**Background**

Builders of small routers, mills and lathes drive each axis without a position sensor. They need a stepper motor that turns a fixed angle for each pulse and holds its place against the cutter. It must fit the brackets, couplings and drivers that they already use. We expect to make 100,000 a year.

**Goals**

- 200 steps a turn from a two-phase driver that gives 3 A a phase from 48 V, over four leads.
- 3 N m of holding torque with 3 A in both phases, and 0.5 N m left for traverses at 400 rpm.
- Holds that current all day on a metal bracket in air at 40 °C, within insulation class B (130 °C).
- Factory cost of no more than 20 euros.

**Constraints**

- The bracket has the NEMA 23 pattern: a 38.1 mm pilot bore and four holes on a 47.14 mm square. M5 cap screws, with 8.5 mm heads, go in from the motor's side.
- The coupling is bored 10 mm H7 and has one set screw. It needs 20 to 27 mm of shaft beyond the mounting face.
- Side load on the shaft: 75 N, 20 mm beyond the mounting face.
- An axial push of 20 N must not shift the shaft. The machine's own bearing takes the thrust of its lead screw.
- Room: 110 mm behind the mounting face, inside a 65 mm square centred on the shaft, leads excepted.
- Mass: no more than 1.7 kg, since the motor often rides on a gantry.
- Dry workshop dust, no coolant.
- A 20 N tug on any lead must not reach its electrical joint.

The designer's answer:

**Two hundred steps from two phases**

Two phases give four switching states, so 200 steps need a magnetic pattern that repeats 50 times a turn. A plain magnet rotor would need 100 poles. On a 35 mm rotor each would be 1.1 mm wide, too fine to magnetise strongly. I take a hybrid rotor instead: ring magnets, magnetised along the axis, between toothed steel cups. The fine pattern is then punched in steel. Fifty teeth stand 7.2° apart, and a quarter of that is the 1.8° step. Cups of opposite polarity are turned by half a pitch, 3.6°.

Eight stator poles stand 45° apart, which is 6.25 rotor teeth. When one phase's four poles are each in line with north or south teeth, the other four are a quarter pitch off, so switching between them moves the rotor by one step.

**How long, and how wide**

The M5 heads fix the corners. Their edges come to 19.32 mm from the centrelines, so I hollow the body's corners to 19.1 mm all the way behind the flange. The rest is a 56.4 mm square with low ribs. From a 35 mm bore to the flat sides there are 10.7 mm: 1.8 for the pole shoe, 6.2 for winding and 2.7 for the yoke. A 38 mm bore would give the force a longer lever but leave 4.7 mm for winding, less than the 5.04 mm that my seven levels of wire take.

Torque then comes from length. One magnet could feed two long cups, but its 637 mm² face would have to supply 3,940 mm² of cup surface. With three magnets and six cups of 12 mm, each magnet face supplies 1,310 mm². I estimate 3.8 N m for this rotor, still to be measured. Two magnets and four cups would give two thirds of that, 2.5 N m, which is too little. Four magnets and eight cups need a 111 mm stack and a 134.5 mm body, over the 110 mm limit, and at about 17 g per millimetre of stack also over the mass limit. So it is three magnets, a 78 mm rotor and an 85 mm stack.

Cups of 10.5 mm with N38SH magnets would hold 3.4 N m, but only about 2.7 with hot magnets, the widest gap and a loose stack together. The six cups need at least 63 × (3/2.7 − 1) = 7 mm more in all, and whole sheets in each make that 9 mm. Longer cups alone would mostly spread the same flux thinner, so the magnets are N48SH, with a remanence of about 1.38 T against 1.23.

The magnets are neodymium, for flux, but only 2 mm thick, for cost: 29 g in all.

**Wire that 3 A does not cook**

Each pole has 35 turns of 0.67 mm copper, five layers of seven. A coil has 0.34 ohm at 20 °C, so both phases together lose 8 × 0.34 × 3² = 24 W cold, and about a quarter more at 90 °C. Fifty turns of thinner wire in the same space would double resistance and inductance: 50 W of heat, and less current at speed.

The shoes are wider than the poles, so finished coils can't slide on. A needle winds them in place through the slot mouth. I set the stator's teeth 7° apart, slightly closer than the rotor's, which keeps the shoes to 11.3 mm and the mouth at 2.24 mm. That costs a little torque.

A folded 0.25 mm polyester liner insulates each slot. A moulded nylon ring on each end of the stack carries the end turns and keeps the liners in. At the rear, a ring-shaped board joins the coils. All its joints lie on the rear face, and a film on the cap's floor faces them. Each phase's leads are laced to the board, so a tug goes into the lacing. A rubber grommet closes the lead notch.

**Steel sheets from one die**

At 400 rpm the field alternates at 50 × 400/60 = 333 Hz, so the cores need insulated silicon steel. I choose 0.5 mm M400-50A. A 0.35 mm sheet would lose less but take 243 die strokes a stack instead of 170. One progressive die punches the rotor sheets out of the stator's bore, so their steel costs almost nothing extra. Dimples lock the sheets together, and a pierced sheet ends each stack flat. The rotor is then ground and the stator bore honed.

**Keeping 0.07 mm open**

The air gap is 0.07 mm a side. Locating the caps by their screws would lose it in 3.3 mm clearance holes, so each cap has a turned 34.99 mm spigot in the honed bore, cut in the same chucking as its bearing pocket. The screws only clamp.

The shaft is non-magnetic 303 stainless, since ordinary steel would short the magnets. It runs in two 6000 bearings. The side load puts 75 × 120/93.5 = 96 N on the front one, and 2.0 N m of bending on the 10 mm seat there, or 20 MPa. Between the bearings the core is 14 mm thick and bends about 3 µm. A plain 10 mm shaft would bend nearly four times as much, and it would have no shoulders.

Stack, caps, shoulders and bearings can add up to a millimetre of variation in length. Rather than shim each motor, I put a wave washer behind the rear bearing. It presses with 22 × (3.2 − 1.2) = 44 N and stays between 29 and 53 N over the tolerances.

**Caps, screws and assembly**

Both caps are die-cast A380 aluminium, painted, then turned. At this volume the dies pay, and casting gives the coil cavities and screw pockets without milling. Four M3 × 99 screws run from the front cap through the stack into threads in the rear cap. The length isn't stocked, so we head them ourselves. Bearings, washer, unmagnetised magnets, wire, leads and lacing tape are bought.

The stack gets its liners and end rings, is wound and varnished, and only then honed. Board, leads, lacing and grommet follow. Cups are pressed on the shaft against its collar, with the magnets glued between them and a comb setting the half-pitch turn; the rotor is ground, washed and magnetised, and gets its bearings. The rear cap takes film, washer and wound stator. The rotor goes in with a fixture, because it pulls hard to the side and the bore has no lead-in. Front cap and screws close the motor.

**Against the brief**

- Steps: met, 200 a turn.
- Holding torque: to be tested; I estimate 3.8 N m. With hot magnets, the widest gap and a loose stack together I expect 2.7 × 1.38/1.23 = 3.0, which only just reaches the need. Should it test short, the magnets must get thicker, for which the stack has 7 mm to spare over the rotor; the mass limit leaves only about 1 mm more stack, too little to help. The long coils cost some heat and torque at speed.
- 0.5 N m at 400 rpm: to be tested. At about 11 mH, full current would need 69 V for the inductance alone, so 48 V can't drive all of it. What torque the remaining current gives against the back-EMF has to be worked out before release.
- Heat: to be tested. I expect a rise of about 55 K on a bracket; in free air the winding would come near 128 °C.
- Cost: not costed; bought parts and our machine time must first be priced against the 20 euros. The shared die, cast caps, thin magnets and unshimmed bearings serve it.
- Bracket: met. The pilot is 38.1 mm, the holes are 5.1 mm on 47.14, and the screw heads clear the body by 0.2 mm.
- Coupling: met, with 24 mm of shaft and 0.005 to 0.029 mm of play.
- Side load: met for strength, with 20 MPa, or 60 if the sharp runout groove by the seat trebles it, against a fatigue strength of about 240 MPa for 303; running free under it is to be tested. With every fit at its worst, hot, the rotor could sit 0.077 mm off centre in a 0.078 mm gap. That is no margin, so this stays open: either the 0.025 mm allowed between spigot and bearing pocket must be tightened, or the gap widened and the lost torque made up.
- Push: met, 29 N at the least with the shaft level or pointing down. With the shaft pointing up, the rotor's weight of about 6 N leaves 23 N against the 20 N. But a washer a tenth weaker than nominal would leave only 20 N, so its order still needs a lower limit on force. A rear bearing pocket only 0.2 mm deeper would take off 22 × 0.2 = 4.4 N and miss there. Above about 64 N the washer lies flat; it has no stop of its own.
- Room: met, 108.5 mm long, and no side stands further out than 29.2 mm from the centreline, at the grommet's lip.
- Mass: met, 1.68 kg.
- Dust: to be tested. At the shaft only the bearings' shields keep it out, and the rear cap has an open 11 mm hole behind its bearing. That hole needs a plug, which isn't in the model yet.
- Lead tug: to be tested.
- Volume: the processes suit 100,000 a year, but the machine hours for winding, grinding and honing aren't worked out yet; each piece that we make, except the board and the folded slot liners, comes from a die, mould or bar machine.

design.py (build123d, millimetres) builds the pieces and their assembly, and ends with product, the parts list, where each made piece names the folder of its shop programs. Its other words: bodies: what moves as one, the first standing still; joins: how the copies of a body hold; joints: a tree, each at 0 in the pose drawn; flexible: thin and springy; cables: drawn only; order: each copy with the way it comes from, and how far; show: about six seconds of the product at work; in_place: wound, tied or threaded where it sits; yearly: how many are made in a year; spec: the ratings, loads, sizes and flows of such a product; tolerances: datums, sizes and fits that matter, by piece.

FILE: design.py
"""Hybrid stepper motor, NEMA 23, two phases, 200 steps a turn, 3 A, 3 N m."""
import math

from build123d import *


# NEMA 23 mounting face
FLANGE, FLANGE_T, FLANGE_R = 56, 4.8, 4.3
BOLT_PITCH, BOLT_D, BOLT_SINK = 47.14, 5.1, 5.6
PILOT_D, PILOT_H = 38.1, 1.6
UNDERCUT_D, UNDERCUT_DEPTH = 40.6, 0.12  # relief at the pilot's root

# Body
FRAME, FRONT_L, REAR_L = 56.4, 11, 12.5
HOLLOW, HOLLOW_R, SHOULDER_R = 19.1, 4.4, 2.5  # corner hollows, for M5 cap heads: wall from the axis, inner and outer radius
RIB_AT, RIB_W, RIB_H = 10.6, 2.6, 0.25
TIE_X, TIE_Y = 15.8, 25.4
TIE_D, TIE_PITCH, TIE_CLEAR, TIE_L = 3, 0.5, 3.3, 99  # M3
HEAD_D, HEAD_H, HEAD_RIM = 5.4, 2.3, 0.9
CROSS_L, CROSS_W, CROSS_DEPTH = 3.4, 0.9, 1.4  # wings of even depth
POCKET_W, POCKET_DEPTH, POCKET_R = 6.6, 3, 1.6

# Laminations
SHEET, STATOR_SHEETS = 0.5, 170  # the die holds the stack's length to 0.25 by a sheet more or less
POLES, POLE_TEETH, ROTOR_TEETH = 8, 6, 50
STATOR_PITCH = 7  # degrees between a pole's teeth: closer than the rotor's, so that the winding needle passes between the shoes
BORE, AIR_GAP = 35, 0.07
GAP_W, GAP_DEPTH = 1.25, 0.95  # between teeth
POLE_W, SHOE_W, SHOE_BACK, YOKE = 6, 11.3, 19.3, 25.5  # the last two from the axis
PUNCH_R = 0.4
DIMPLE_D, DIMPLE_H, DIMPLE_GRIP = 2, 0.25, 0.02  # interlocks
STATOR_DIMPLES, ROTOR_DIMPLES = 25.5, 11.5  # from the axis
CUPS, CUP_SHEETS = 6, 24
MAGNET_D, MAGNET_BORE, MAGNET_T = 32, 14.6, 2

# Shaft
SHAFT_D, SHAFT_OUT, SHAFT_CHAMFER = 10, 24, 0.4
FLAT_DEPTH, FLAT_L, FLAT_TURN = 0.5, 20, 47
CENTRE_D, CENTRE_SINK, CENTRE_DEPTH = 2, 2.7, 2.5
OUTPUT_D = SHAFT_D - 0.01  # 10 g6: H7 hubs slide on, and the front bearing is tight only on its seat
RUNOUT_W, RUNOUT_DEPTH = 1.3, 0.2  # parts the two ground sizes, inside the front cap
CORE_D, CORE_GRIP, SHAFT_TAIL = 14, 0.07, 1.5  # straight knurl under the cups, its crests ground to size; drawn smooth
COLLAR_D, COLLAR_L = 15.6, 2  # the cups are pressed home against it

# Bearing seats, for 6000 bearings and their wave washer
BEARING_D, BEARING_W, INNER_RING_D, BALL_D = 26, 8, 15.1, 4.76
WASHER_OD, WASHER_ID, WASHER_T, WASHER_H = 25.6, 21.4, 0.3, 1.2  # fitted height; 3.2 when free, 22 N/mm
FRONT_SEAT, REAR_SEAT = 8.5, 9.2  # pocket floors from the stack
RELIEF_D, RELIEF_DEPTH = 20, 0.8  # clears the inner ring
SHAFT_HOLE = 11
SPIGOT_D, SPIGOT_H, SPIGOT_RELIEF, LEAD_IN = BORE - 0.01, 1.5, 0.6, 0.3

# Castings
STOCK, DRAFT, CORE_DRAFT, EDGE_R, ROOT_R = 0.4, 2, 2.5, 1.2, 0.8
CAVITY, FRONT_CAVITY, REAR_CAVITY = 26.2, 6.8, 10.8  # room for the coil ends
NOTCH_W = 11

# Winding: 35 turns of 0.67 copper wire a pole, 0.72 over its enamel; four coils in series give 1.36 ohm a phase
WIRE, WIRE_BEND, LAYERS, LEVELS = 0.72, 0.7, 5, 7
COIL_OHMS, AMPS = 0.34, 3
FILM, FILM_PLAY, FILM_BEND, FILM_OUT = 0.25, 0.05, 0.3, 0.5  # slot liners and cover; the liners' ends stand out of the stack
MOUTH_W = 2.4  # for the winding needle
SADDLE_H, LEDGE_H = 1.2, 0.7  # the ledge keeps the liners in
WALL_AT, WALL_T, WALL_H, WALL_DRAFT = 24.75, 0.9, 5.7, 0.5
KEY_W, KEY_H, KEY_PLAY, KEY_NOTCH = 3, 0.5, 0.15, 1.2  # keys on the wall whose sides centre the board

# Connections
BOARD_T, BOARD_FLAT, BOARD_BORE = 1.2, 25.4, 37.4
TAIL_X, TAIL_Y, TAIL_L, SLIT_W, SLIT_DEPTH = 24, 6, 3.1, 0.8, 1  # coil ends, along and across the pole, and their slits, close round the wire for the solder
LEAD_D, LEAD_PITCH, LEAD_H = 1.6, 2.4, 8  # 22 AWG in 125 C insulation; height over the stack in the grommet
LEAD_LANES, LEAD_POLES = (20, 22), (2, 5)  # each phase's leads lie flat on the board and end over one of these poles
LACE_W, LACE_T, LACE_HOLE, LACE_HOLE_AT = 0.8, 0.4, 1.2, 23.3  # ties that take a pull on the leads
COVER_FLAT, COVER_BORE = 24.8, 38.8
GROMMET_LIP, GROMMET_SQUEEZE, GROMMET_GRIP = 1, 0.55, 0.3  # squeeze at each end; grip on the notch's sides and the leads

STACK_L = STATOR_SHEETS * SHEET
STACK_END = FRONT_L + STACK_L
AXIS_Z = FRAME / 2 + RIB_H
ROTOR_D = BORE - 2 * AIR_GAP
TOOTH_PITCH, POLE_PITCH = 360 / ROTOR_TEETH, 360 / POLES
STEP = TOOTH_PITCH / 4
CUP_L = CUP_SHEETS * SHEET
ROTOR_START = FRONT_L + (STACK_L - CUPS * CUP_L - CUPS // 2 * MAGNET_T) / 2
CORE_START = FRONT_L - FRONT_SEAT + BEARING_W
SEAT_START = CORE_START - BEARING_W
CORE_END = STACK_END + REAR_SEAT - WASHER_H - BEARING_W
SHAFT_END = CORE_END + BEARING_W + SHAFT_TAIL
FLANGE_BACK = FRONT_L - FLANGE_T
LINING = FILM + FILM_PLAY  # from the iron to the wire
COIL_START = (SHOE_BACK + LINING + WALL_AT - LEVELS * WIRE) / 2
BOARD_TOP = WALL_H + BOARD_T
SLITS = [(0, side * (TAIL_Y - (SLIT_W - WIRE) / 2)) for side in (-1, 1)]  # a tail lies against the side that it is bent over
TIES = [(x * TIE_X, y * TIE_Y) for x in (-1, 1) for y in (-1, 1)]
GAP_ANGLES = [p * POLE_PITCH + (g + 1 - POLE_TEETH / 2) * STATOR_PITCH for p in range(POLES) for g in range(POLE_TEETH - 1)]
LACE_ANGLES = (180 - POLE_PITCH / 2, 180 + POLE_PITCH / 2)
LEAD_WAYS = [(1.5 - n) * LEAD_PITCH for n in range(4)]
UP = (Align.CENTER, Align.CENTER, Align.MIN)


def body_outline(size):
    """The square with hollow corners that stack and caps share."""
    with BuildSketch() as outline:
        Rectangle(size, 2 * HOLLOW)
        Rectangle(2 * HOLLOW, size)
        fillet([v for v in outline.vertices() if max(abs(v.X), abs(v.Y)) < HOLLOW + 1], HOLLOW_R)
        fillet([v for v in outline.vertices() if abs(abs(v.X) + abs(v.Y) - HOLLOW - size / 2) < 0.01], SHOULDER_R)
    return outline.sketch


def stator_outline():
    with BuildSketch() as outline:
        add(body_outline(FRAME))
        with PolarLocations(FRAME / 2, 4), Locations((0, -RIB_AT), (0, RIB_AT)):
            Trapezoid(RIB_W + 2 * RIB_H, 2 * RIB_H, 45, rotation=-90)
    return outline.sketch


def octagon(flat, radius=0):
    """An octagon whose sides lie square to the poles, `flat` from the axis."""
    with BuildSketch() as shape:
        RegularPolygon(flat, POLES, major_radius=False, rotation=POLE_PITCH / 2)
        if radius:
            fillet(shape.vertices(), radius)
    return shape.sketch


def slot_room(inset, radius):
    """The winding room between the first two poles, `inset` from the iron."""
    with BuildSketch() as rooms:
        add(octagon(YOKE - inset, radius))
        add(octagon(SHOE_BACK + inset), mode=Mode.SUBTRACT)
        with PolarLocations(YOKE, POLES):
            Rectangle(YOKE, POLE_W + 2 * inset, mode=Mode.SUBTRACT)
    room = rooms.faces().sort_by_distance((YOKE, YOKE / 2, 0))[0]
    across = room.vertices().sort_by(Axis((0, 0, 0), Vector(0, 1).rotate(Axis.Z, POLE_PITCH / 2)))
    return room.fillet_2d(radius, across[:2] + across[-2:])


def stator_face():
    with BuildSketch() as opening:
        add(octagon(YOKE))
        with PolarLocations(0, POLES // 2, angular_range=180):
            Rectangle(2 * YOKE, POLE_W, mode=Mode.SUBTRACT)
            Rectangle(2 * SHOE_BACK, SHOE_W, mode=Mode.SUBTRACT)
        fillet([v for v in opening.vertices() if math.hypot(v.X, v.Y) > SHOE_BACK], PUNCH_R)
    with BuildSketch() as face:
        add(stator_outline())
        add(opening.sketch, mode=Mode.SUBTRACT)
        Circle(BORE / 2, mode=Mode.SUBTRACT)
        with Locations([Rot(Z=a) * Pos(BORE / 2, 0) for a in GAP_ANGLES]):
            SlotOverall(2 * GAP_DEPTH, GAP_W, mode=Mode.SUBTRACT)
        with Locations(TIES + [(y, x) for x, y in TIES]):  # eight holes, so that a sheet fits turned by 90 degrees
            Circle(TIE_CLEAR / 2, mode=Mode.SUBTRACT)
    return face.sketch


def rotor_face():
    with BuildSketch() as face:
        Circle(ROTOR_D / 2)
        Circle((CORE_D - CORE_GRIP) / 2, mode=Mode.SUBTRACT)
        with PolarLocations(ROTOR_D / 2, ROTOR_TEETH, TOOTH_PITCH / 2):
            SlotOverall(2 * GAP_DEPTH, GAP_W, mode=Mode.SUBTRACT)
    return face.sketch


def lamination(face, dimples_at, pierced):
    """Each sheet's pegs press into the pits of the next; a pierced sheet ends the stack."""
    with BuildPart() as sheet:
        extrude(face, SHEET)
        with PolarLocations(dimples_at, 4, 45):
            Cylinder(DIMPLE_D / 2, SHEET if pierced else DIMPLE_H, align=UP, mode=Mode.SUBTRACT)
            if not pierced:
                with Locations((0, 0, SHEET)):
                    Cylinder((DIMPLE_D + DIMPLE_GRIP) / 2, DIMPLE_H, align=UP)
    return sheet.part


def make_stator_lamination():
    return lamination(stator_face(), STATOR_DIMPLES, False)


def make_stator_end_lamination():
    return lamination(stator_face(), STATOR_DIMPLES, True)


def make_rotor_lamination():
    return lamination(rotor_face(), ROTOR_DIMPLES, False)


def make_rotor_end_lamination():
    return lamination(rotor_face(), ROTOR_DIMPLES, True)


def drafted(outline, start, end, angle):
    """A prism from z = start to z = end that narrows by `angle` on its way."""
    with BuildPart() as prism:
        extrude(Pos(Z=start) * outline, end - start, dir=(0, 0, 1))
        sides = [f for f in prism.faces() if abs(f.normal_at().Z) < 0.5]
        draft(sides, Plane((0, 0, start), z_dir=(0, 0, end - start)), angle)
    return prism.part


def cap_casting(blank, cavity_depth, seat, length):
    """Cores a cap's blank and adds the bearing boss. z = 0 seats on the stack, +z points away from it."""
    tip, lean = -SPIGOT_H, math.tan(math.radians(CORE_DRAFT))
    boss, pocket, floor = SPIGOT_D / 2 + STOCK, BEARING_D / 2 - 0.75 * STOCK, seat - STOCK
    with BuildPart() as cap:
        add(blank)
        add(drafted(octagon(CAVITY, 2), -STOCK, cavity_depth, CORE_DRAFT), mode=Mode.SUBTRACT)
        with Locations((0, 0, tip)):
            Cone(boss, boss + (cavity_depth - tip) * lean, cavity_depth - tip, align=UP)
        fillet(cap.edges().filter_by_position(Axis.Z, cavity_depth - 0.01, cavity_depth + 0.01), ROOT_R)
        with BuildSketch(Plane.XZ):
            Polygon((0, tip), (pocket, tip), (pocket - (floor - tip) * lean, floor), (RELIEF_D / 2 + 0.5, floor),
                    (RELIEF_D / 2, seat + RELIEF_DEPTH), (SHAFT_HOLE / 2 + 0.2, seat + RELIEF_DEPTH),
                    (SHAFT_HOLE / 2, length), (0, length), align=None)
        revolve(axis=Axis.Z, mode=Mode.SUBTRACT)
    return cap.part


def front_blank():
    floor = FRONT_L - POCKET_DEPTH
    side = FLANGE - 2 * (floor - FLANGE_BACK) * math.tan(math.radians(DRAFT))
    with BuildSketch() as flange:
        RectangleRounded(FLANGE, FLANGE, FLANGE_R)
    with BuildSketch() as face:
        RectangleRounded(side, side, FLANGE_R - (FLANGE - side) / 2)
        with Locations([(x, y + math.copysign(POCKET_W / 2, y)) for x, y in TIES]):
            SlotCenterToCenter(POCKET_W, POCKET_W, rotation=90, mode=Mode.SUBTRACT)
        fillet([v for v in face.vertices() if abs(v.Y) > side / 2 - 0.01 and abs(v.X) < TIE_X + POCKET_W], POCKET_R)
    with BuildPart() as blank:
        add(drafted(body_outline(FLANGE), FLANGE_BACK, -STOCK, DRAFT))
        add(drafted(flange.sketch, FLANGE_BACK, floor, DRAFT))
        add(drafted(face.sketch, floor, FRONT_L + STOCK, DRAFT))
        fillet(blank.edges().group_by(Axis.Z)[-1], EDGE_R)
        with Locations((0, 0, FRONT_L)):
            Cone(PILOT_D / 2 + STOCK + 0.1, PILOT_D / 2 + STOCK, PILOT_H, align=UP)
    return blank.part


def rear_blank():
    with BuildPart() as blank:
        add(drafted(body_outline(FRAME), -STOCK, REAR_L, DRAFT))
        fillet(blank.edges().group_by(Axis.Z)[-1], ROOT_R)
    return blank.part


def front_casting():
    return cap_casting(front_blank(), FRONT_CAVITY, FRONT_SEAT, FRONT_L + PILOT_H)


def rear_casting():
    with BuildPart() as cap:
        add(cap_casting(rear_blank(), REAR_CAVITY, REAR_SEAT, REAR_L))
        extrude(notch(-FRAME / 2, -STOCK, REAR_CAVITY), FRAME / 2 - CAVITY + 2, dir=(1, 0, 0), mode=Mode.SUBTRACT)
    return cap.part


def notch(x, start, end, grow=0):
    """The lead notch's section at x, from z = start to end, widened by `grow`"""
    side = [(NOTCH_W / 2 + grow + (REAR_CAVITY - z) * math.tan(math.radians(CORE_DRAFT)), z) for z in (start, end)]
    with BuildSketch(Plane.YZ.offset(x)) as section:
        Polygon(*side, *[(-y, z) for y, z in reversed(side)], align=None)
    return section.sketch


def turned_seats(seat):
    """What the lathe takes from a cap's inner side: end face, spigot and bearing pocket."""
    spigot, pocket, tip = SPIGOT_D / 2, BEARING_D / 2, -SPIGOT_H
    with BuildPart() as chips:
        with BuildSketch(Plane.XZ):
            Polygon((0, tip - 1), (FRAME, tip - 1), (FRAME, 0), (CAVITY - 1, 0), (CAVITY - 1, SPIGOT_RELIEF),
                    (spigot, SPIGOT_RELIEF), (spigot, tip + LEAD_IN), (spigot - LEAD_IN, tip),
                    (pocket + LEAD_IN, tip), (pocket, tip + LEAD_IN), (pocket, seat), (0, seat), align=None)
        revolve(axis=Axis.Z)
    return chips.part


def make_front_cap():
    with BuildPart() as cap:
        add(front_casting())
        add(turned_seats(FRONT_SEAT), mode=Mode.SUBTRACT)
        with BuildSketch(Plane.XZ):
            pilot, top = PILOT_D / 2, FRONT_L + PILOT_H
            Polygon((pilot, FRONT_L - UNDERCUT_DEPTH), (UNDERCUT_D / 2, FRONT_L), (FRAME, FRONT_L), (FRAME, top),
                    (pilot - LEAD_IN, top), (pilot, top - LEAD_IN), align=None)
        revolve(axis=Axis.Z, mode=Mode.SUBTRACT)
        with Locations((0, 0, FRONT_L)):
            with GridLocations(BOLT_PITCH, BOLT_PITCH, 2, 2):
                CounterSinkHole(BOLT_D / 2, BOLT_SINK / 2, counter_sink_angle=90)
            with Locations(TIES):
                Hole(TIE_CLEAR / 2)
    return cap.part


def make_rear_cap():
    with BuildPart() as cap:
        add(rear_casting())
        add(turned_seats(REAR_SEAT), mode=Mode.SUBTRACT)
        with Locations(TIES):
            Hole(TIE_D / 2)  # tapped M3
    return cap.part


def make_shaft():
    """z = 0 lies in the mounting face, +z points to the rear."""
    out, r, core, collar, c = OUTPUT_D / 2, SHAFT_D / 2, CORE_D / 2, COLLAR_D / 2, SHAFT_CHAMFER
    with BuildPart() as shaft:
        with BuildSketch(Plane.XZ):
            Polygon((0, -SHAFT_OUT), (out - c, -SHAFT_OUT), (out, c - SHAFT_OUT), (out, SEAT_START - RUNOUT_W),
                    (r - RUNOUT_DEPTH, SEAT_START - RUNOUT_W), (r - RUNOUT_DEPTH, SEAT_START), (r, SEAT_START), (r, CORE_START),
                    (core - LEAD_IN, CORE_START), (collar, ROTOR_START - COLLAR_L), (collar, ROTOR_START), (core, ROTOR_START),
                    (core, CORE_END - 1), (core - LEAD_IN, CORE_END), (r, CORE_END),
                    (r, SHAFT_END - c), (r - c, SHAFT_END), (0, SHAFT_END), align=None)
        revolve(axis=Axis.Z)
        with Locations(Pos(Z=SHAFT_END), Pos(Z=-SHAFT_OUT) * Rot(X=180)):
            CounterSinkHole(CENTRE_D / 2, CENTRE_SINK / 2, CENTRE_DEPTH, 60)
        with Locations((r, 0, -SHAFT_OUT)):
            Box(2 * FLAT_DEPTH, SHAFT_D, FLAT_L, align=UP, mode=Mode.SUBTRACT)
    return shaft.part


def make_liner():
    """Polyester film, folded to line one slot from end to end; z = 0 is the stack's middle"""
    with BuildPart() as liner:
        with BuildSketch():
            add(slot_room(FILM_PLAY, FILM_BEND + FILM))
            add(slot_room(LINING, FILM_BEND), mode=Mode.SUBTRACT)
            with PolarLocations(SHOE_BACK + 1, 1, POLE_PITCH / 2):
                Rectangle(4, MOUTH_W, mode=Mode.SUBTRACT)
        extrude(amount=STACK_L / 2 + FILM_OUT, both=True)
    return liner.part


def make_insulator():
    """Carries the end turns; z = 0 lies on the stack's end. Its saddles sit between the liners' ends, which centre it"""
    guard_at, outside = SHOE_BACK + LINING - WALL_T, WALL_AT + WALL_T
    with BuildSketch() as guard:
        with Locations((guard_at + WALL_T / 2, 0)):
            Rectangle(WALL_T, 2 * guard_at * math.tan(math.radians(POLE_PITCH / 2)) - MOUTH_W)
    with BuildPart() as pole:
        with Locations(((guard_at + outside) / 2, 0)):
            Box(outside - guard_at, POLE_W, LEDGE_H, align=UP)  # the saddle's foot
        with Locations(((guard_at + outside) / 2, 0, LEDGE_H)):
            Box(WALL_AT - guard_at, POLE_W, SADDLE_H - LEDGE_H, align=UP)  # its rounded seat for the wire
        fillet(pole.edges().filter_by(Axis.X).group_by(Axis.Z)[-1], SADDLE_H - LEDGE_H - 0.05)
        add(drafted(guard.sketch, LEDGE_H, WALL_H, WALL_DRAFT))
    with BuildPart() as insulator:
        add(drafted(octagon(outside, 2) - octagon(WALL_AT, 2 - WALL_T), LEDGE_H, WALL_H + KEY_H, WALL_DRAFT))
        with BuildSketch(Plane.XY.offset(WALL_H)):
            Circle(FRAME)
            with PolarLocations(WALL_AT, POLES):
                Rectangle(4 * WALL_T, KEY_W, mode=Mode.SUBTRACT)
        extrude(amount=KEY_H, mode=Mode.SUBTRACT)
        with BuildSketch(Plane.XY.offset(WALL_H)):  # the winder hooks each coil's start and finish in a slit
            with PolarLocations(WALL_AT, POLES), Locations(SLITS):
                Rectangle(4 * WALL_T, SLIT_W)
        extrude(amount=-SLIT_DEPTH, mode=Mode.SUBTRACT)
        with PolarLocations(0, POLES):
            add(pole.part)
    return insulator.part


def make_coil():
    """LAYERS x LEVELS turns round the pole on +x; z = 0 is the stack's middle. Drawn as one ring with two tails"""
    width, length, build = POLE_W + 2 * LINING, STACK_L + 2 * SADDLE_H, LAYERS * WIRE
    with BuildPart() as coil:
        with BuildSketch(Plane.YZ.offset(COIL_START)):
            RectangleRounded(width + 2 * build, length + 2 * build, WIRE_BEND + build)
            RectangleRounded(width, length, WIRE_BEND, mode=Mode.SUBTRACT)
        extrude(amount=LEVELS * WIRE)
        fillet(coil.faces().sort_by(Axis.X)[0].edges(), WIRE / 2)
        with Locations((TAIL_X, 0, length / 2)), Locations((0, -TAIL_Y), (0, TAIL_Y)):  # up into the board's notches
            Cylinder(WIRE / 2, BOARD_TOP - SADDLE_H - WIRE / 2, align=UP)
    return coil.part


def board_outline():
    """Open notches for the coil ends, the insulator's keys and the lead ties."""
    with BuildSketch() as outline:
        add(octagon(BOARD_FLAT))
        Circle(BOARD_BORE / 2, mode=Mode.SUBTRACT)
        with PolarLocations(BOARD_FLAT, POLES):
            RectangleRounded(2 * KEY_NOTCH, KEY_W + 2 * KEY_PLAY, 0.5, mode=Mode.SUBTRACT)
            with Locations(SLITS):
                SlotCenterToCenter(2 * (BOARD_FLAT - TAIL_X), SLIT_W, mode=Mode.SUBTRACT)
        with Locations([Rot(Z=a) * Pos(r, 0) for a in LACE_ANGLES for r in (BOARD_BORE / 2, LACE_HOLE_AT)]):
            Circle(LACE_HOLE / 2, mode=Mode.SUBTRACT)
    return outline.sketch


def make_board():
    with BuildPart() as board:
        extrude(board_outline(), BOARD_T)
    return board.part


def make_lead_tie():
    """Lacing tape, drawn tight round one phase's leads and the board; z = 0 is the board's underside. Its knot is left off"""
    reach = math.sqrt(LACE_HOLE ** 2 - LACE_W ** 2) / 2
    inner, outer = BOARD_BORE / 2 + reach, LACE_HOLE_AT - reach
    with BuildSketch() as bundle:
        with Locations(((inner + outer) / 2, 0)):
            Rectangle(outer - inner, BOARD_T + LEAD_D, align=(Align.CENTER, Align.MIN))
        fillet(bundle.vertices().group_by(Axis.Y)[-1], LEAD_D / 2)
    with BuildPart() as tie:
        with BuildSketch(Plane.XZ):
            offset(bundle.sketch, LACE_T)
            add(bundle.sketch, mode=Mode.SUBTRACT)
        extrude(amount=LACE_W / 2, both=True)
    return tie.part


def make_cover():
    """A ring of self-adhesive film on the rear cap's floor, over the solder joints"""
    with BuildPart() as cover:
        extrude(octagon(COVER_FLAT, 2), FILM)
        Hole(COVER_BORE / 2)
    return cover.part

def make_grommet():
    """Drawn unsqueezed. Fills the rear cap's notch, with a lip on either side of the wall, and grips the leads"""
    outside, inside = -FRAME / 2, -BOARD_FLAT - 0.4
    with BuildPart() as grommet:
        extrude(notch(outside, -GROMMET_SQUEEZE, REAR_CAVITY + GROMMET_SQUEEZE, GROMMET_GRIP), inside - outside, dir=(1, 0, 0))
        extrude(notch(outside, 0, REAR_CAVITY + GROMMET_LIP, GROMMET_LIP), GROMMET_LIP, dir=(-1, 0, 0))
        fillet(grommet.faces().sort_by(Axis.X)[0].edges(), 0.4)
        extrude(notch(inside - 0.1, BOARD_TOP, REAR_CAVITY - ROOT_R, GROMMET_LIP), GROMMET_LIP, dir=(1, 0, 0))
        with Locations(Plane.YZ), Locations([(y, LEAD_H) for y in LEAD_WAYS]):
            Cylinder((LEAD_D - GROMMET_GRIP) / 2, 2 * FRAME, mode=Mode.SUBTRACT)
    return grommet.part


def make_magnet():
    with BuildPart() as magnet:
        Cylinder(MAGNET_D / 2, MAGNET_T, align=UP)
        Hole(MAGNET_BORE / 2)
    return magnet.part

def bearing_ring(inside, outside, ball_d, ball_mode):
    """A ring of the shielded 6000 bearing; balls, cage and shields are drawn as part of the outer one"""
    with BuildPart() as ring:
        Cylinder(outside / 2, BEARING_W, align=UP)
        Hole(inside / 2)
        chamfer(ring.edges().filter_by(GeomType.CIRCLE), 0.3)
        with Locations((0, 0, BEARING_W / 2)):
            Torus((SHAFT_D + BEARING_D) / 4, ball_d / 2, mode=ball_mode)
    return ring.part


def make_wave_washer():
    wave = (WASHER_H - WASHER_T) / 2
    turns = [math.radians(a) for a in range(0, 360, 10)]
    rims = [Edge.make_spline([(d / 2 * math.cos(a), d / 2 * math.sin(a), wave + wave * math.cos(3 * a)) for a in turns], periodic=True)
            for d in (WASHER_ID, WASHER_OD)]
    with BuildPart() as washer:
        extrude(Face.make_surface_from_curves(*rims), WASHER_T, dir=(0, 0, 1))
    return washer.part


def head_profile():
    """The pan head from its bearing face over the dome into the cone of its recess, as (r, z)."""
    with BuildLine() as profile:
        Polyline((TIE_D / 2, 0), (HEAD_D / 2, 0), (HEAD_D / 2, HEAD_RIM))
        RadiusArc((HEAD_D / 2, HEAD_RIM), (1.1, HEAD_H), -2.1)
        Polyline((1.1, HEAD_H), (0.6, 0.5), (0, 0.3))
    return profile.wire()


def make_tie_screw():
    """M3 x 99, longer than stock screws, with a pan head and a cross recess."""
    r = TIE_D / 2
    with BuildPart() as screw:
        with BuildSketch(Plane.XZ):
            with BuildLine():
                add(head_profile())
                Polyline((0, 0.3), (0, -TIE_L), (r - 0.4, -TIE_L), (r, TIE_PITCH - TIE_L), (r, 0))
            make_face()
        revolve(axis=Axis.Z)
        with Locations((0, 0, HEAD_H - CROSS_DEPTH)), PolarLocations(0, 2, angular_range=180):
            Box(CROSS_L, CROSS_W, CROSS_DEPTH, align=UP, mode=Mode.SUBTRACT)
    return screw.part


def rearward(y, turn=0):
    """A place on the motor's axis, y behind the mounting face, with the piece's z to the rear."""
    return Location((0, y, AXIS_Z), (-90, 0, turn))


def forward(y):
    return Location((0, y, AXIS_Z), (90, 0, 0))


if __name__ == "__main__":
    stator_sheet, rotor_sheet, rotor_end = make_stator_lamination(), make_rotor_lamination(), make_rotor_end_lamination()
    liner, insulator, coil, tie = make_liner(), make_insulator(), make_coil(), make_lead_tie()
    magnet, screw = make_magnet(), make_tie_screw()
    inner, outer = bearing_ring(SHAFT_D, INNER_RING_D, BALL_D + 0.06, Mode.SUBTRACT), bearing_ring(INNER_RING_D + 0.2, BEARING_D, BALL_D, Mode.ADD)
    # Cups run N S S N N S; a comb in the press takes each by its teeth and turns the south ones by half a tooth.
    cups = [rearward(ROTOR_START + c * CUP_L + (c + 1) // 2 * MAGNET_T, (c + 1) // 2 % 2 * TOOTH_PITCH / 2) for c in range(CUPS)]
    poles = [rearward(FRONT_L + STACK_L / 2, p * POLE_PITCH) for p in range(POLES)]
    bearings = [rearward(SEAT_START), rearward(CORE_END)]
    heads = [forward(POCKET_DEPTH) * Location((x, y, 0), turn) for (x, y), turn in zip(TIES, (15, -15, 30, 45))]
    assembly = Compound(children=[
        forward(FRONT_L) * make_front_cap(),  # Front cap-1
        rearward(STACK_END) * make_rear_cap(),  # Rear cap-1
        *[rearward(FRONT_L + s * SHEET) * stator_sheet for s in range(STATOR_SHEETS - 1)],  # Stator lamination
        rearward(STACK_END - SHEET) * make_stator_end_lamination(),  # Stator end lamination-1
        *[place * liner for place in poles],  # Slot liner
        *[place * insulator for place in (forward(FRONT_L), rearward(STACK_END))],  # Slot insulator
        *[place * coil for place in poles],  # Coil
        rearward(STACK_END + WALL_H) * make_board(),  # Connection board-1
        *[rearward(STACK_END + WALL_H, a) * tie for a in LACE_ANGLES],  # Lead tie
        rearward(STACK_END + REAR_CAVITY - FILM) * make_cover(),  # Insulating cover-1
        rearward(STACK_END) * make_grommet(),  # Grommet-1
        rearward(0, FLAT_TURN) * make_shaft(),  # Shaft-1
        *[cup * Pos(Z=s * SHEET) * rotor_sheet for cup in cups for s in range(CUP_SHEETS - 1)],  # Rotor lamination
        *[cup * Pos(Z=CUP_L - SHEET) * rotor_end for cup in cups],  # Rotor end lamination
        *[cup * Pos(Z=CUP_L) * magnet for cup in cups[::2]],  # Magnet
        *[place * inner for place in bearings],  # Bearing inner ring
        *[place * outer for place in bearings],  # Bearing outer ring
        rearward(CORE_END + BEARING_W) * make_wave_washer(),  # Wave washer-1
        *[place * screw for place in heads],  # Tie screw
    ])


def copies(name, count):
    return [f"{name}-{n + 1}" for n in range(count)]


STATOR = copies("Stator lamination", STATOR_SHEETS - 1) + ["Stator end lamination-1"]
ROTOR_SHEETS = copies("Rotor lamination", CUPS * (CUP_SHEETS - 1))
CUP_STACKS = [ROTOR_SHEETS[c * (CUP_SHEETS - 1):(c + 1) * (CUP_SHEETS - 1)] + [f"Rotor end lamination-{c + 1}"] for c in range(CUPS)]
ROTOR = [sheet for cup in CUP_STACKS for sheet in cup]
LINERS, COILS, LACES, MAGNETS = copies("Slot liner", POLES), copies("Coil", POLES), copies("Lead tie", 2), copies("Magnet", CUPS // 2)
FRONT, REAR = [0, -1, 0], [0, 1, 0]


def cap_fits(seat, *more):
    """Spigot, bearing pocket and its floor, measured from the rim that lies on the stack."""
    return {"datums": [[0, CAVITY + 0.8, 0], [SPIGOT_D / 2, 0, -SPIGOT_H / 2]], "features": [
        {"at": [SPIGOT_D / 2, 0, -SPIGOT_H / 2], "size": "js6"}, {"at": [BEARING_D / 2, 0, BEARING_W / 2], "size": "H6", "position": 0.025},
        {"at": [BEARING_D / 2 - 1, 0, seat], "place": 0.03}, *more]}


def put(names, way, travel):
    return {"put": names, "from": way, "travel": travel}


def lead(phase, lane, way, colour):
    start, end, turn = LEAD_POLES[phase] * POLE_PITCH, LACE_ANGLES[phase], 1 - 2 * phase
    lying = [["stator", [lane * math.cos(a), STACK_END + BOARD_TOP + LEAD_D / 2, AXIS_Z - lane * math.sin(a)], [-turn * math.sin(a), 0, -turn * math.cos(a)]]
             for a in map(math.radians, (start, (start + end) / 2, end))]
    y, left, fan = STACK_END + LEAD_H, [-1, 0, 0], -45 + way
    return {"d": LEAD_D, "finish": f"{colour} plastic", "through": [
        *lying,
        ["stator", [-BOARD_FLAT + GROMMET_LIP, y, AXIS_Z - way], left],
        ["stator", [-FRAME / 2 - GROMMET_LIP, y, AXIS_Z - way], left],
        ["stator", [fan, y + 45, LEAD_D / 2], REAR],
        ["stator", [fan, y + 75, LEAD_D / 2], REAR]]}


def tail_end(pole, side):
    """Once the board is on, each coil tail is bent over and soldered flat on its pad"""
    place = rearward(STACK_END + BOARD_TOP, pole * POLE_PITCH)
    notch_top, bend, tip = ((place * Pos(TAIL_X, side * y, z)).position for y, z in ((TAIL_Y, -WIRE / 2), (TAIL_Y + WIRE, WIRE / 2), (TAIL_Y + TAIL_L, WIRE / 2)))
    along = list((tip - bend).normalized())
    return {"d": WIRE, "finish": "copper", "through": [["stator", list(notch_top), REAR], ["stator", list(bend), along], ["stator", list(tip), along]]}


def stacked(name, sheets):
    return {"group": name, "steps": [{"put": sheets[:1]}] + [put([sheet], REAR, 1) for sheet in sheets[1:]]}


product = {
    "name": "NEMA 23 hybrid stepper motor",
    "yearly": 100000,
    "pieces": {
        # The front cap is painted black all over and only its turned and drilled faces are bright
        "Front cap": {"folder": "front_cap", "material": "aluminium A380", "finish": "aluminium", "inside": "black paint"},
        "Rear cap": {"folder": "rear_cap", "material": "aluminium A380", "finish": "black paint",
                     "threads": [{"male": False, "d": TIE_D, "pitch": TIE_PITCH, "from": [x, y, 0], "to": [x, y, REAR_L]} for x, y in TIES]},
        # The strip is insulated on both faces; only the outside of the stack is painted
        "Stator lamination": {"folder": "stator_lamination", "material": "electrical steel M400-50A", "finish": "black paint"},
        "Stator end lamination": {"folder": "stator_end_lamination", "material": "electrical steel M400-50A", "finish": "black paint"},
        "Rotor lamination": {"folder": "rotor_lamination", "material": "electrical steel M400-50A", "finish": "steel"},
        "Rotor end lamination": {"folder": "rotor_end_lamination", "material": "electrical steel M400-50A", "finish": "steel"},
        "Shaft": {"folder": "shaft", "material": "stainless steel 303", "finish": "stainless steel"},
        "Slot liner": {"folder": "liner", "material": "PET", "finish": "white plastic"},
        "Slot insulator": {"folder": "insulator", "material": "PA6-GF30", "finish": "white plastic"},
        # Only the wire is bought: the maker winds it on the poles, every second coil of a phase the other way round
        "Coil": {"bought": "enamelled copper wire 0.67, class F, 6.98 m, wound in place as 35 turns, 1.02 V 3 A", "material": "copper", "finish": "copper", "grams": 22},
        "Connection board": {"folder": "board", "material": "FR4", "finish": "green plastic"},
        "Lead tie": {"bought": "polyester lacing tape 0.8 x 0.4, 100 N", "material": "polyester", "finish": "white fabric", "grams": 0.01},
        "Insulating cover": {"folder": "cover", "material": "PET", "finish": "white plastic"},
        "Grommet": {"folder": "grommet", "material": "rubber EPDM", "finish": "black rubber"},
        "Magnet": {"bought": "ring magnet 32 x 14.6 x 2, oriented along, unmagnetised, neodymium N48SH, 150 C", "material": "neodymium magnet", "finish": "nickel", "grams": 9.6},
        "Bearing inner ring": {"bought": "BEARING 6000"},
        "Bearing outer ring": {"bought": "BEARING 6000"},
        "Wave washer": {"bought": "wave spring washer for bearing 6000, 25.6 x 21.4 x 0.3, 44 N", "material": "spring steel", "finish": "bright steel", "grams": 0.365, "flexible": True},
        "Tie screw": {"folder": "tie_screw", "material": "cold-heading steel C10C", "finish": "yellow zinc",  # fitted with medium thread lock
                      "threads": [{"male": True, "d": TIE_D, "pitch": TIE_PITCH, "from": [0, 0, -TIE_L], "to": [0, 0, -2 * TIE_PITCH]}]},
    },
    "bodies": {"stator": ["Front cap-1"], "rotor": ["Shaft-1", *ROTOR, *MAGNETS, *copies("Bearing inner ring", 2)]},
    "joins": [
        *[[a, b, "crimp"] for stack in (STATOR, *CUP_STACKS) for a, b in zip(stack, stack[1:])],  # dimples pressed into pits in the die
        *[[cup[0], "Shaft-1", "press"] for cup in CUP_STACKS],  # every sheet grips the knurl; one a cup is listed
        *[[magnet, sheet, "glue"] for m, magnet in enumerate(MAGNETS) for sheet in (CUP_STACKS[2 * m][-1], CUP_STACKS[2 * m + 1][0])],
        *[[ring, "Shaft-1", "press"] for ring in copies("Bearing inner ring", 2)],
        *[[coil, half, "linked"] for coil in COILS for half in copies("Slot insulator", 2)],
        *[[coil, "Connection board-1", "solder"] for coil in COILS],
        *[[liner, STATOR[0], "glue"] for liner in LINERS],  # the varnish of the wound stator
        ["Slot insulator-1", STATOR[0], "glue"], ["Slot insulator-2", STATOR[-1], "glue"],
        *[[lace, "Connection board-1", "tie"] for lace in LACES],
        ["Connection board-1", "Slot insulator-2", "glue"], ["Insulating cover-1", "Rear cap-1", "glue"],
    ],
    "joints": [{"name": "shaft", "type": "hinge", "on": "stator", "moves": "rotor", "at": [0, 0, AXIS_Z], "axis": REAR}],
    "cables": [*[lead(*each) for each in zip((0, 0, 1, 1), LEAD_LANES[::-1] + LEAD_LANES, LEAD_WAYS, ("green", "black", "blue", "red"))],
               *[tail_end(pole, side) for pole in range(POLES) for side in (-1, 1)]],
    "order": [  # cups and stack leave the die already stacked
        *[stacked(f"cup {c + 1}", cup) for c, cup in enumerate(CUP_STACKS)],
        {"group": "rotor", "steps": [
            {"put": ["Shaft-1"]},
            *[put([name], REAR, 100) for m, magnet in enumerate(MAGNETS) for name in (f"@cup {2 * m + 1}", magnet, f"@cup {2 * m + 2}")],
            # The rotor is now ground and washed, then magnetised in three coils, the middle one reversed.
            put(["Bearing inner ring-1", "Bearing outer ring-1"], FRONT, 40),
            put(["Bearing inner ring-2", "Bearing outer ring-2"], REAR, 15)]},
        stacked("stack", STATOR),
        {"group": "wound stator", "steps": [
            {"put": ["@stack"]},
            put(LINERS, FRONT, 90),
            put(["Slot insulator-1"], FRONT, 10),
            put(["Slot insulator-2"], REAR, 10),
            {"put": COILS, "in_place": "wound"},
            # The stator is now varnished with its end faces masked, and only then is its bore honed and washed.
            put(["Connection board-1"], REAR, 10),
            {"put": LACES, "in_place": "tied"},
            put(["Grommet-1"], REAR, 15)]},  # already on the leads
        {"put": ["Rear cap-1"]},
        put(["Insulating cover-1"], FRONT, 15),
        put(["Wave washer-1"], FRONT, 15),
        put(["@wound stator"], FRONT, 20),
        put(["@rotor"], FRONT, 110),
        put(["Front cap-1"], FRONT, 45),
        put(copies("Tie screw", 4), FRONT, 110),
    ],
    "show": [
        *[{"move": {"shaft": 25 * STEP * n}, "seconds": 0.5} for n in (1, 2, 3, 4)],
        {"move": {"shaft": 720}, "seconds": 2, "steady": True},
        {"move": {"shaft": 0}, "seconds": 2},
    ],
    "tolerances": {  # the chains that keep the air gap even and the preload at 29 to 53 N; the sheets' bands hold for the finished stack and rotor
        "Front cap": cap_fits(FRONT_SEAT, {"at": [PILOT_D / 2, 0, FRONT_L + PILOT_H / 2], "size": [-0.05, 0], "position": 0.05}),
        "Rear cap": cap_fits(REAR_SEAT),
        "Shaft": {"datums": [[0, SHAFT_D / 2 + 1, CORE_START], [0, SHAFT_D / 2, CORE_START - 1]], "features": [
            {"at": [-OUTPUT_D / 2, 0, -SHAFT_OUT / 2], "size": "js6"},
            *[{"at": [0, SHAFT_D / 2, z], "size": [0, 0.007]} for z in (CORE_START - 1, CORE_END + 1)],  # bearing seats k5, +0.001 to +0.007
            {"at": [0, CORE_D / 2, CORE_END / 2], "size": "js7"}, {"at": [0, SHAFT_D / 2 + 1, CORE_END], "place": 0.1}]},
        **{f"Stator {kind}": {"features": [{"at": [0, 0, SHEET / 2], "d": BORE, "size": "H6"}]} for kind in ("lamination", "end lamination")},
        **{f"Rotor {kind}": {"features": [{"at": [ROTOR_D / 2, 0, SHEET / 2], "size": "h6"},
                                          {"at": [0, 0, SHEET / 2], "d": CORE_D - CORE_GRIP, "size": [-0.02, 0.03]}]}  # the bore grips the knurl
           for kind in ("lamination", "end lamination")},
    },
    "spec": {
        "size": [FRAME + 2 * RIB_H, SHAFT_OUT + STACK_END + REAR_L, FRAME + 2 * RIB_H], "grams": 1680, "mates": [["Front cap-1", "NEMA 23"]],
        "volts": round(POLES // 2 * COIL_OHMS * AMPS, 1), "watts": round(POLES * COIL_OHMS * AMPS ** 2),  # across one phase of four coils; the loss with 3 A in both phases
        "loads": [{"joint": "shaft", "newton_metres": 3}, {"on": "Shaft-1", "newtons": 75, "way": [0, 0, -1], "at": [0, -20, AXIS_Z]}],
    },
}
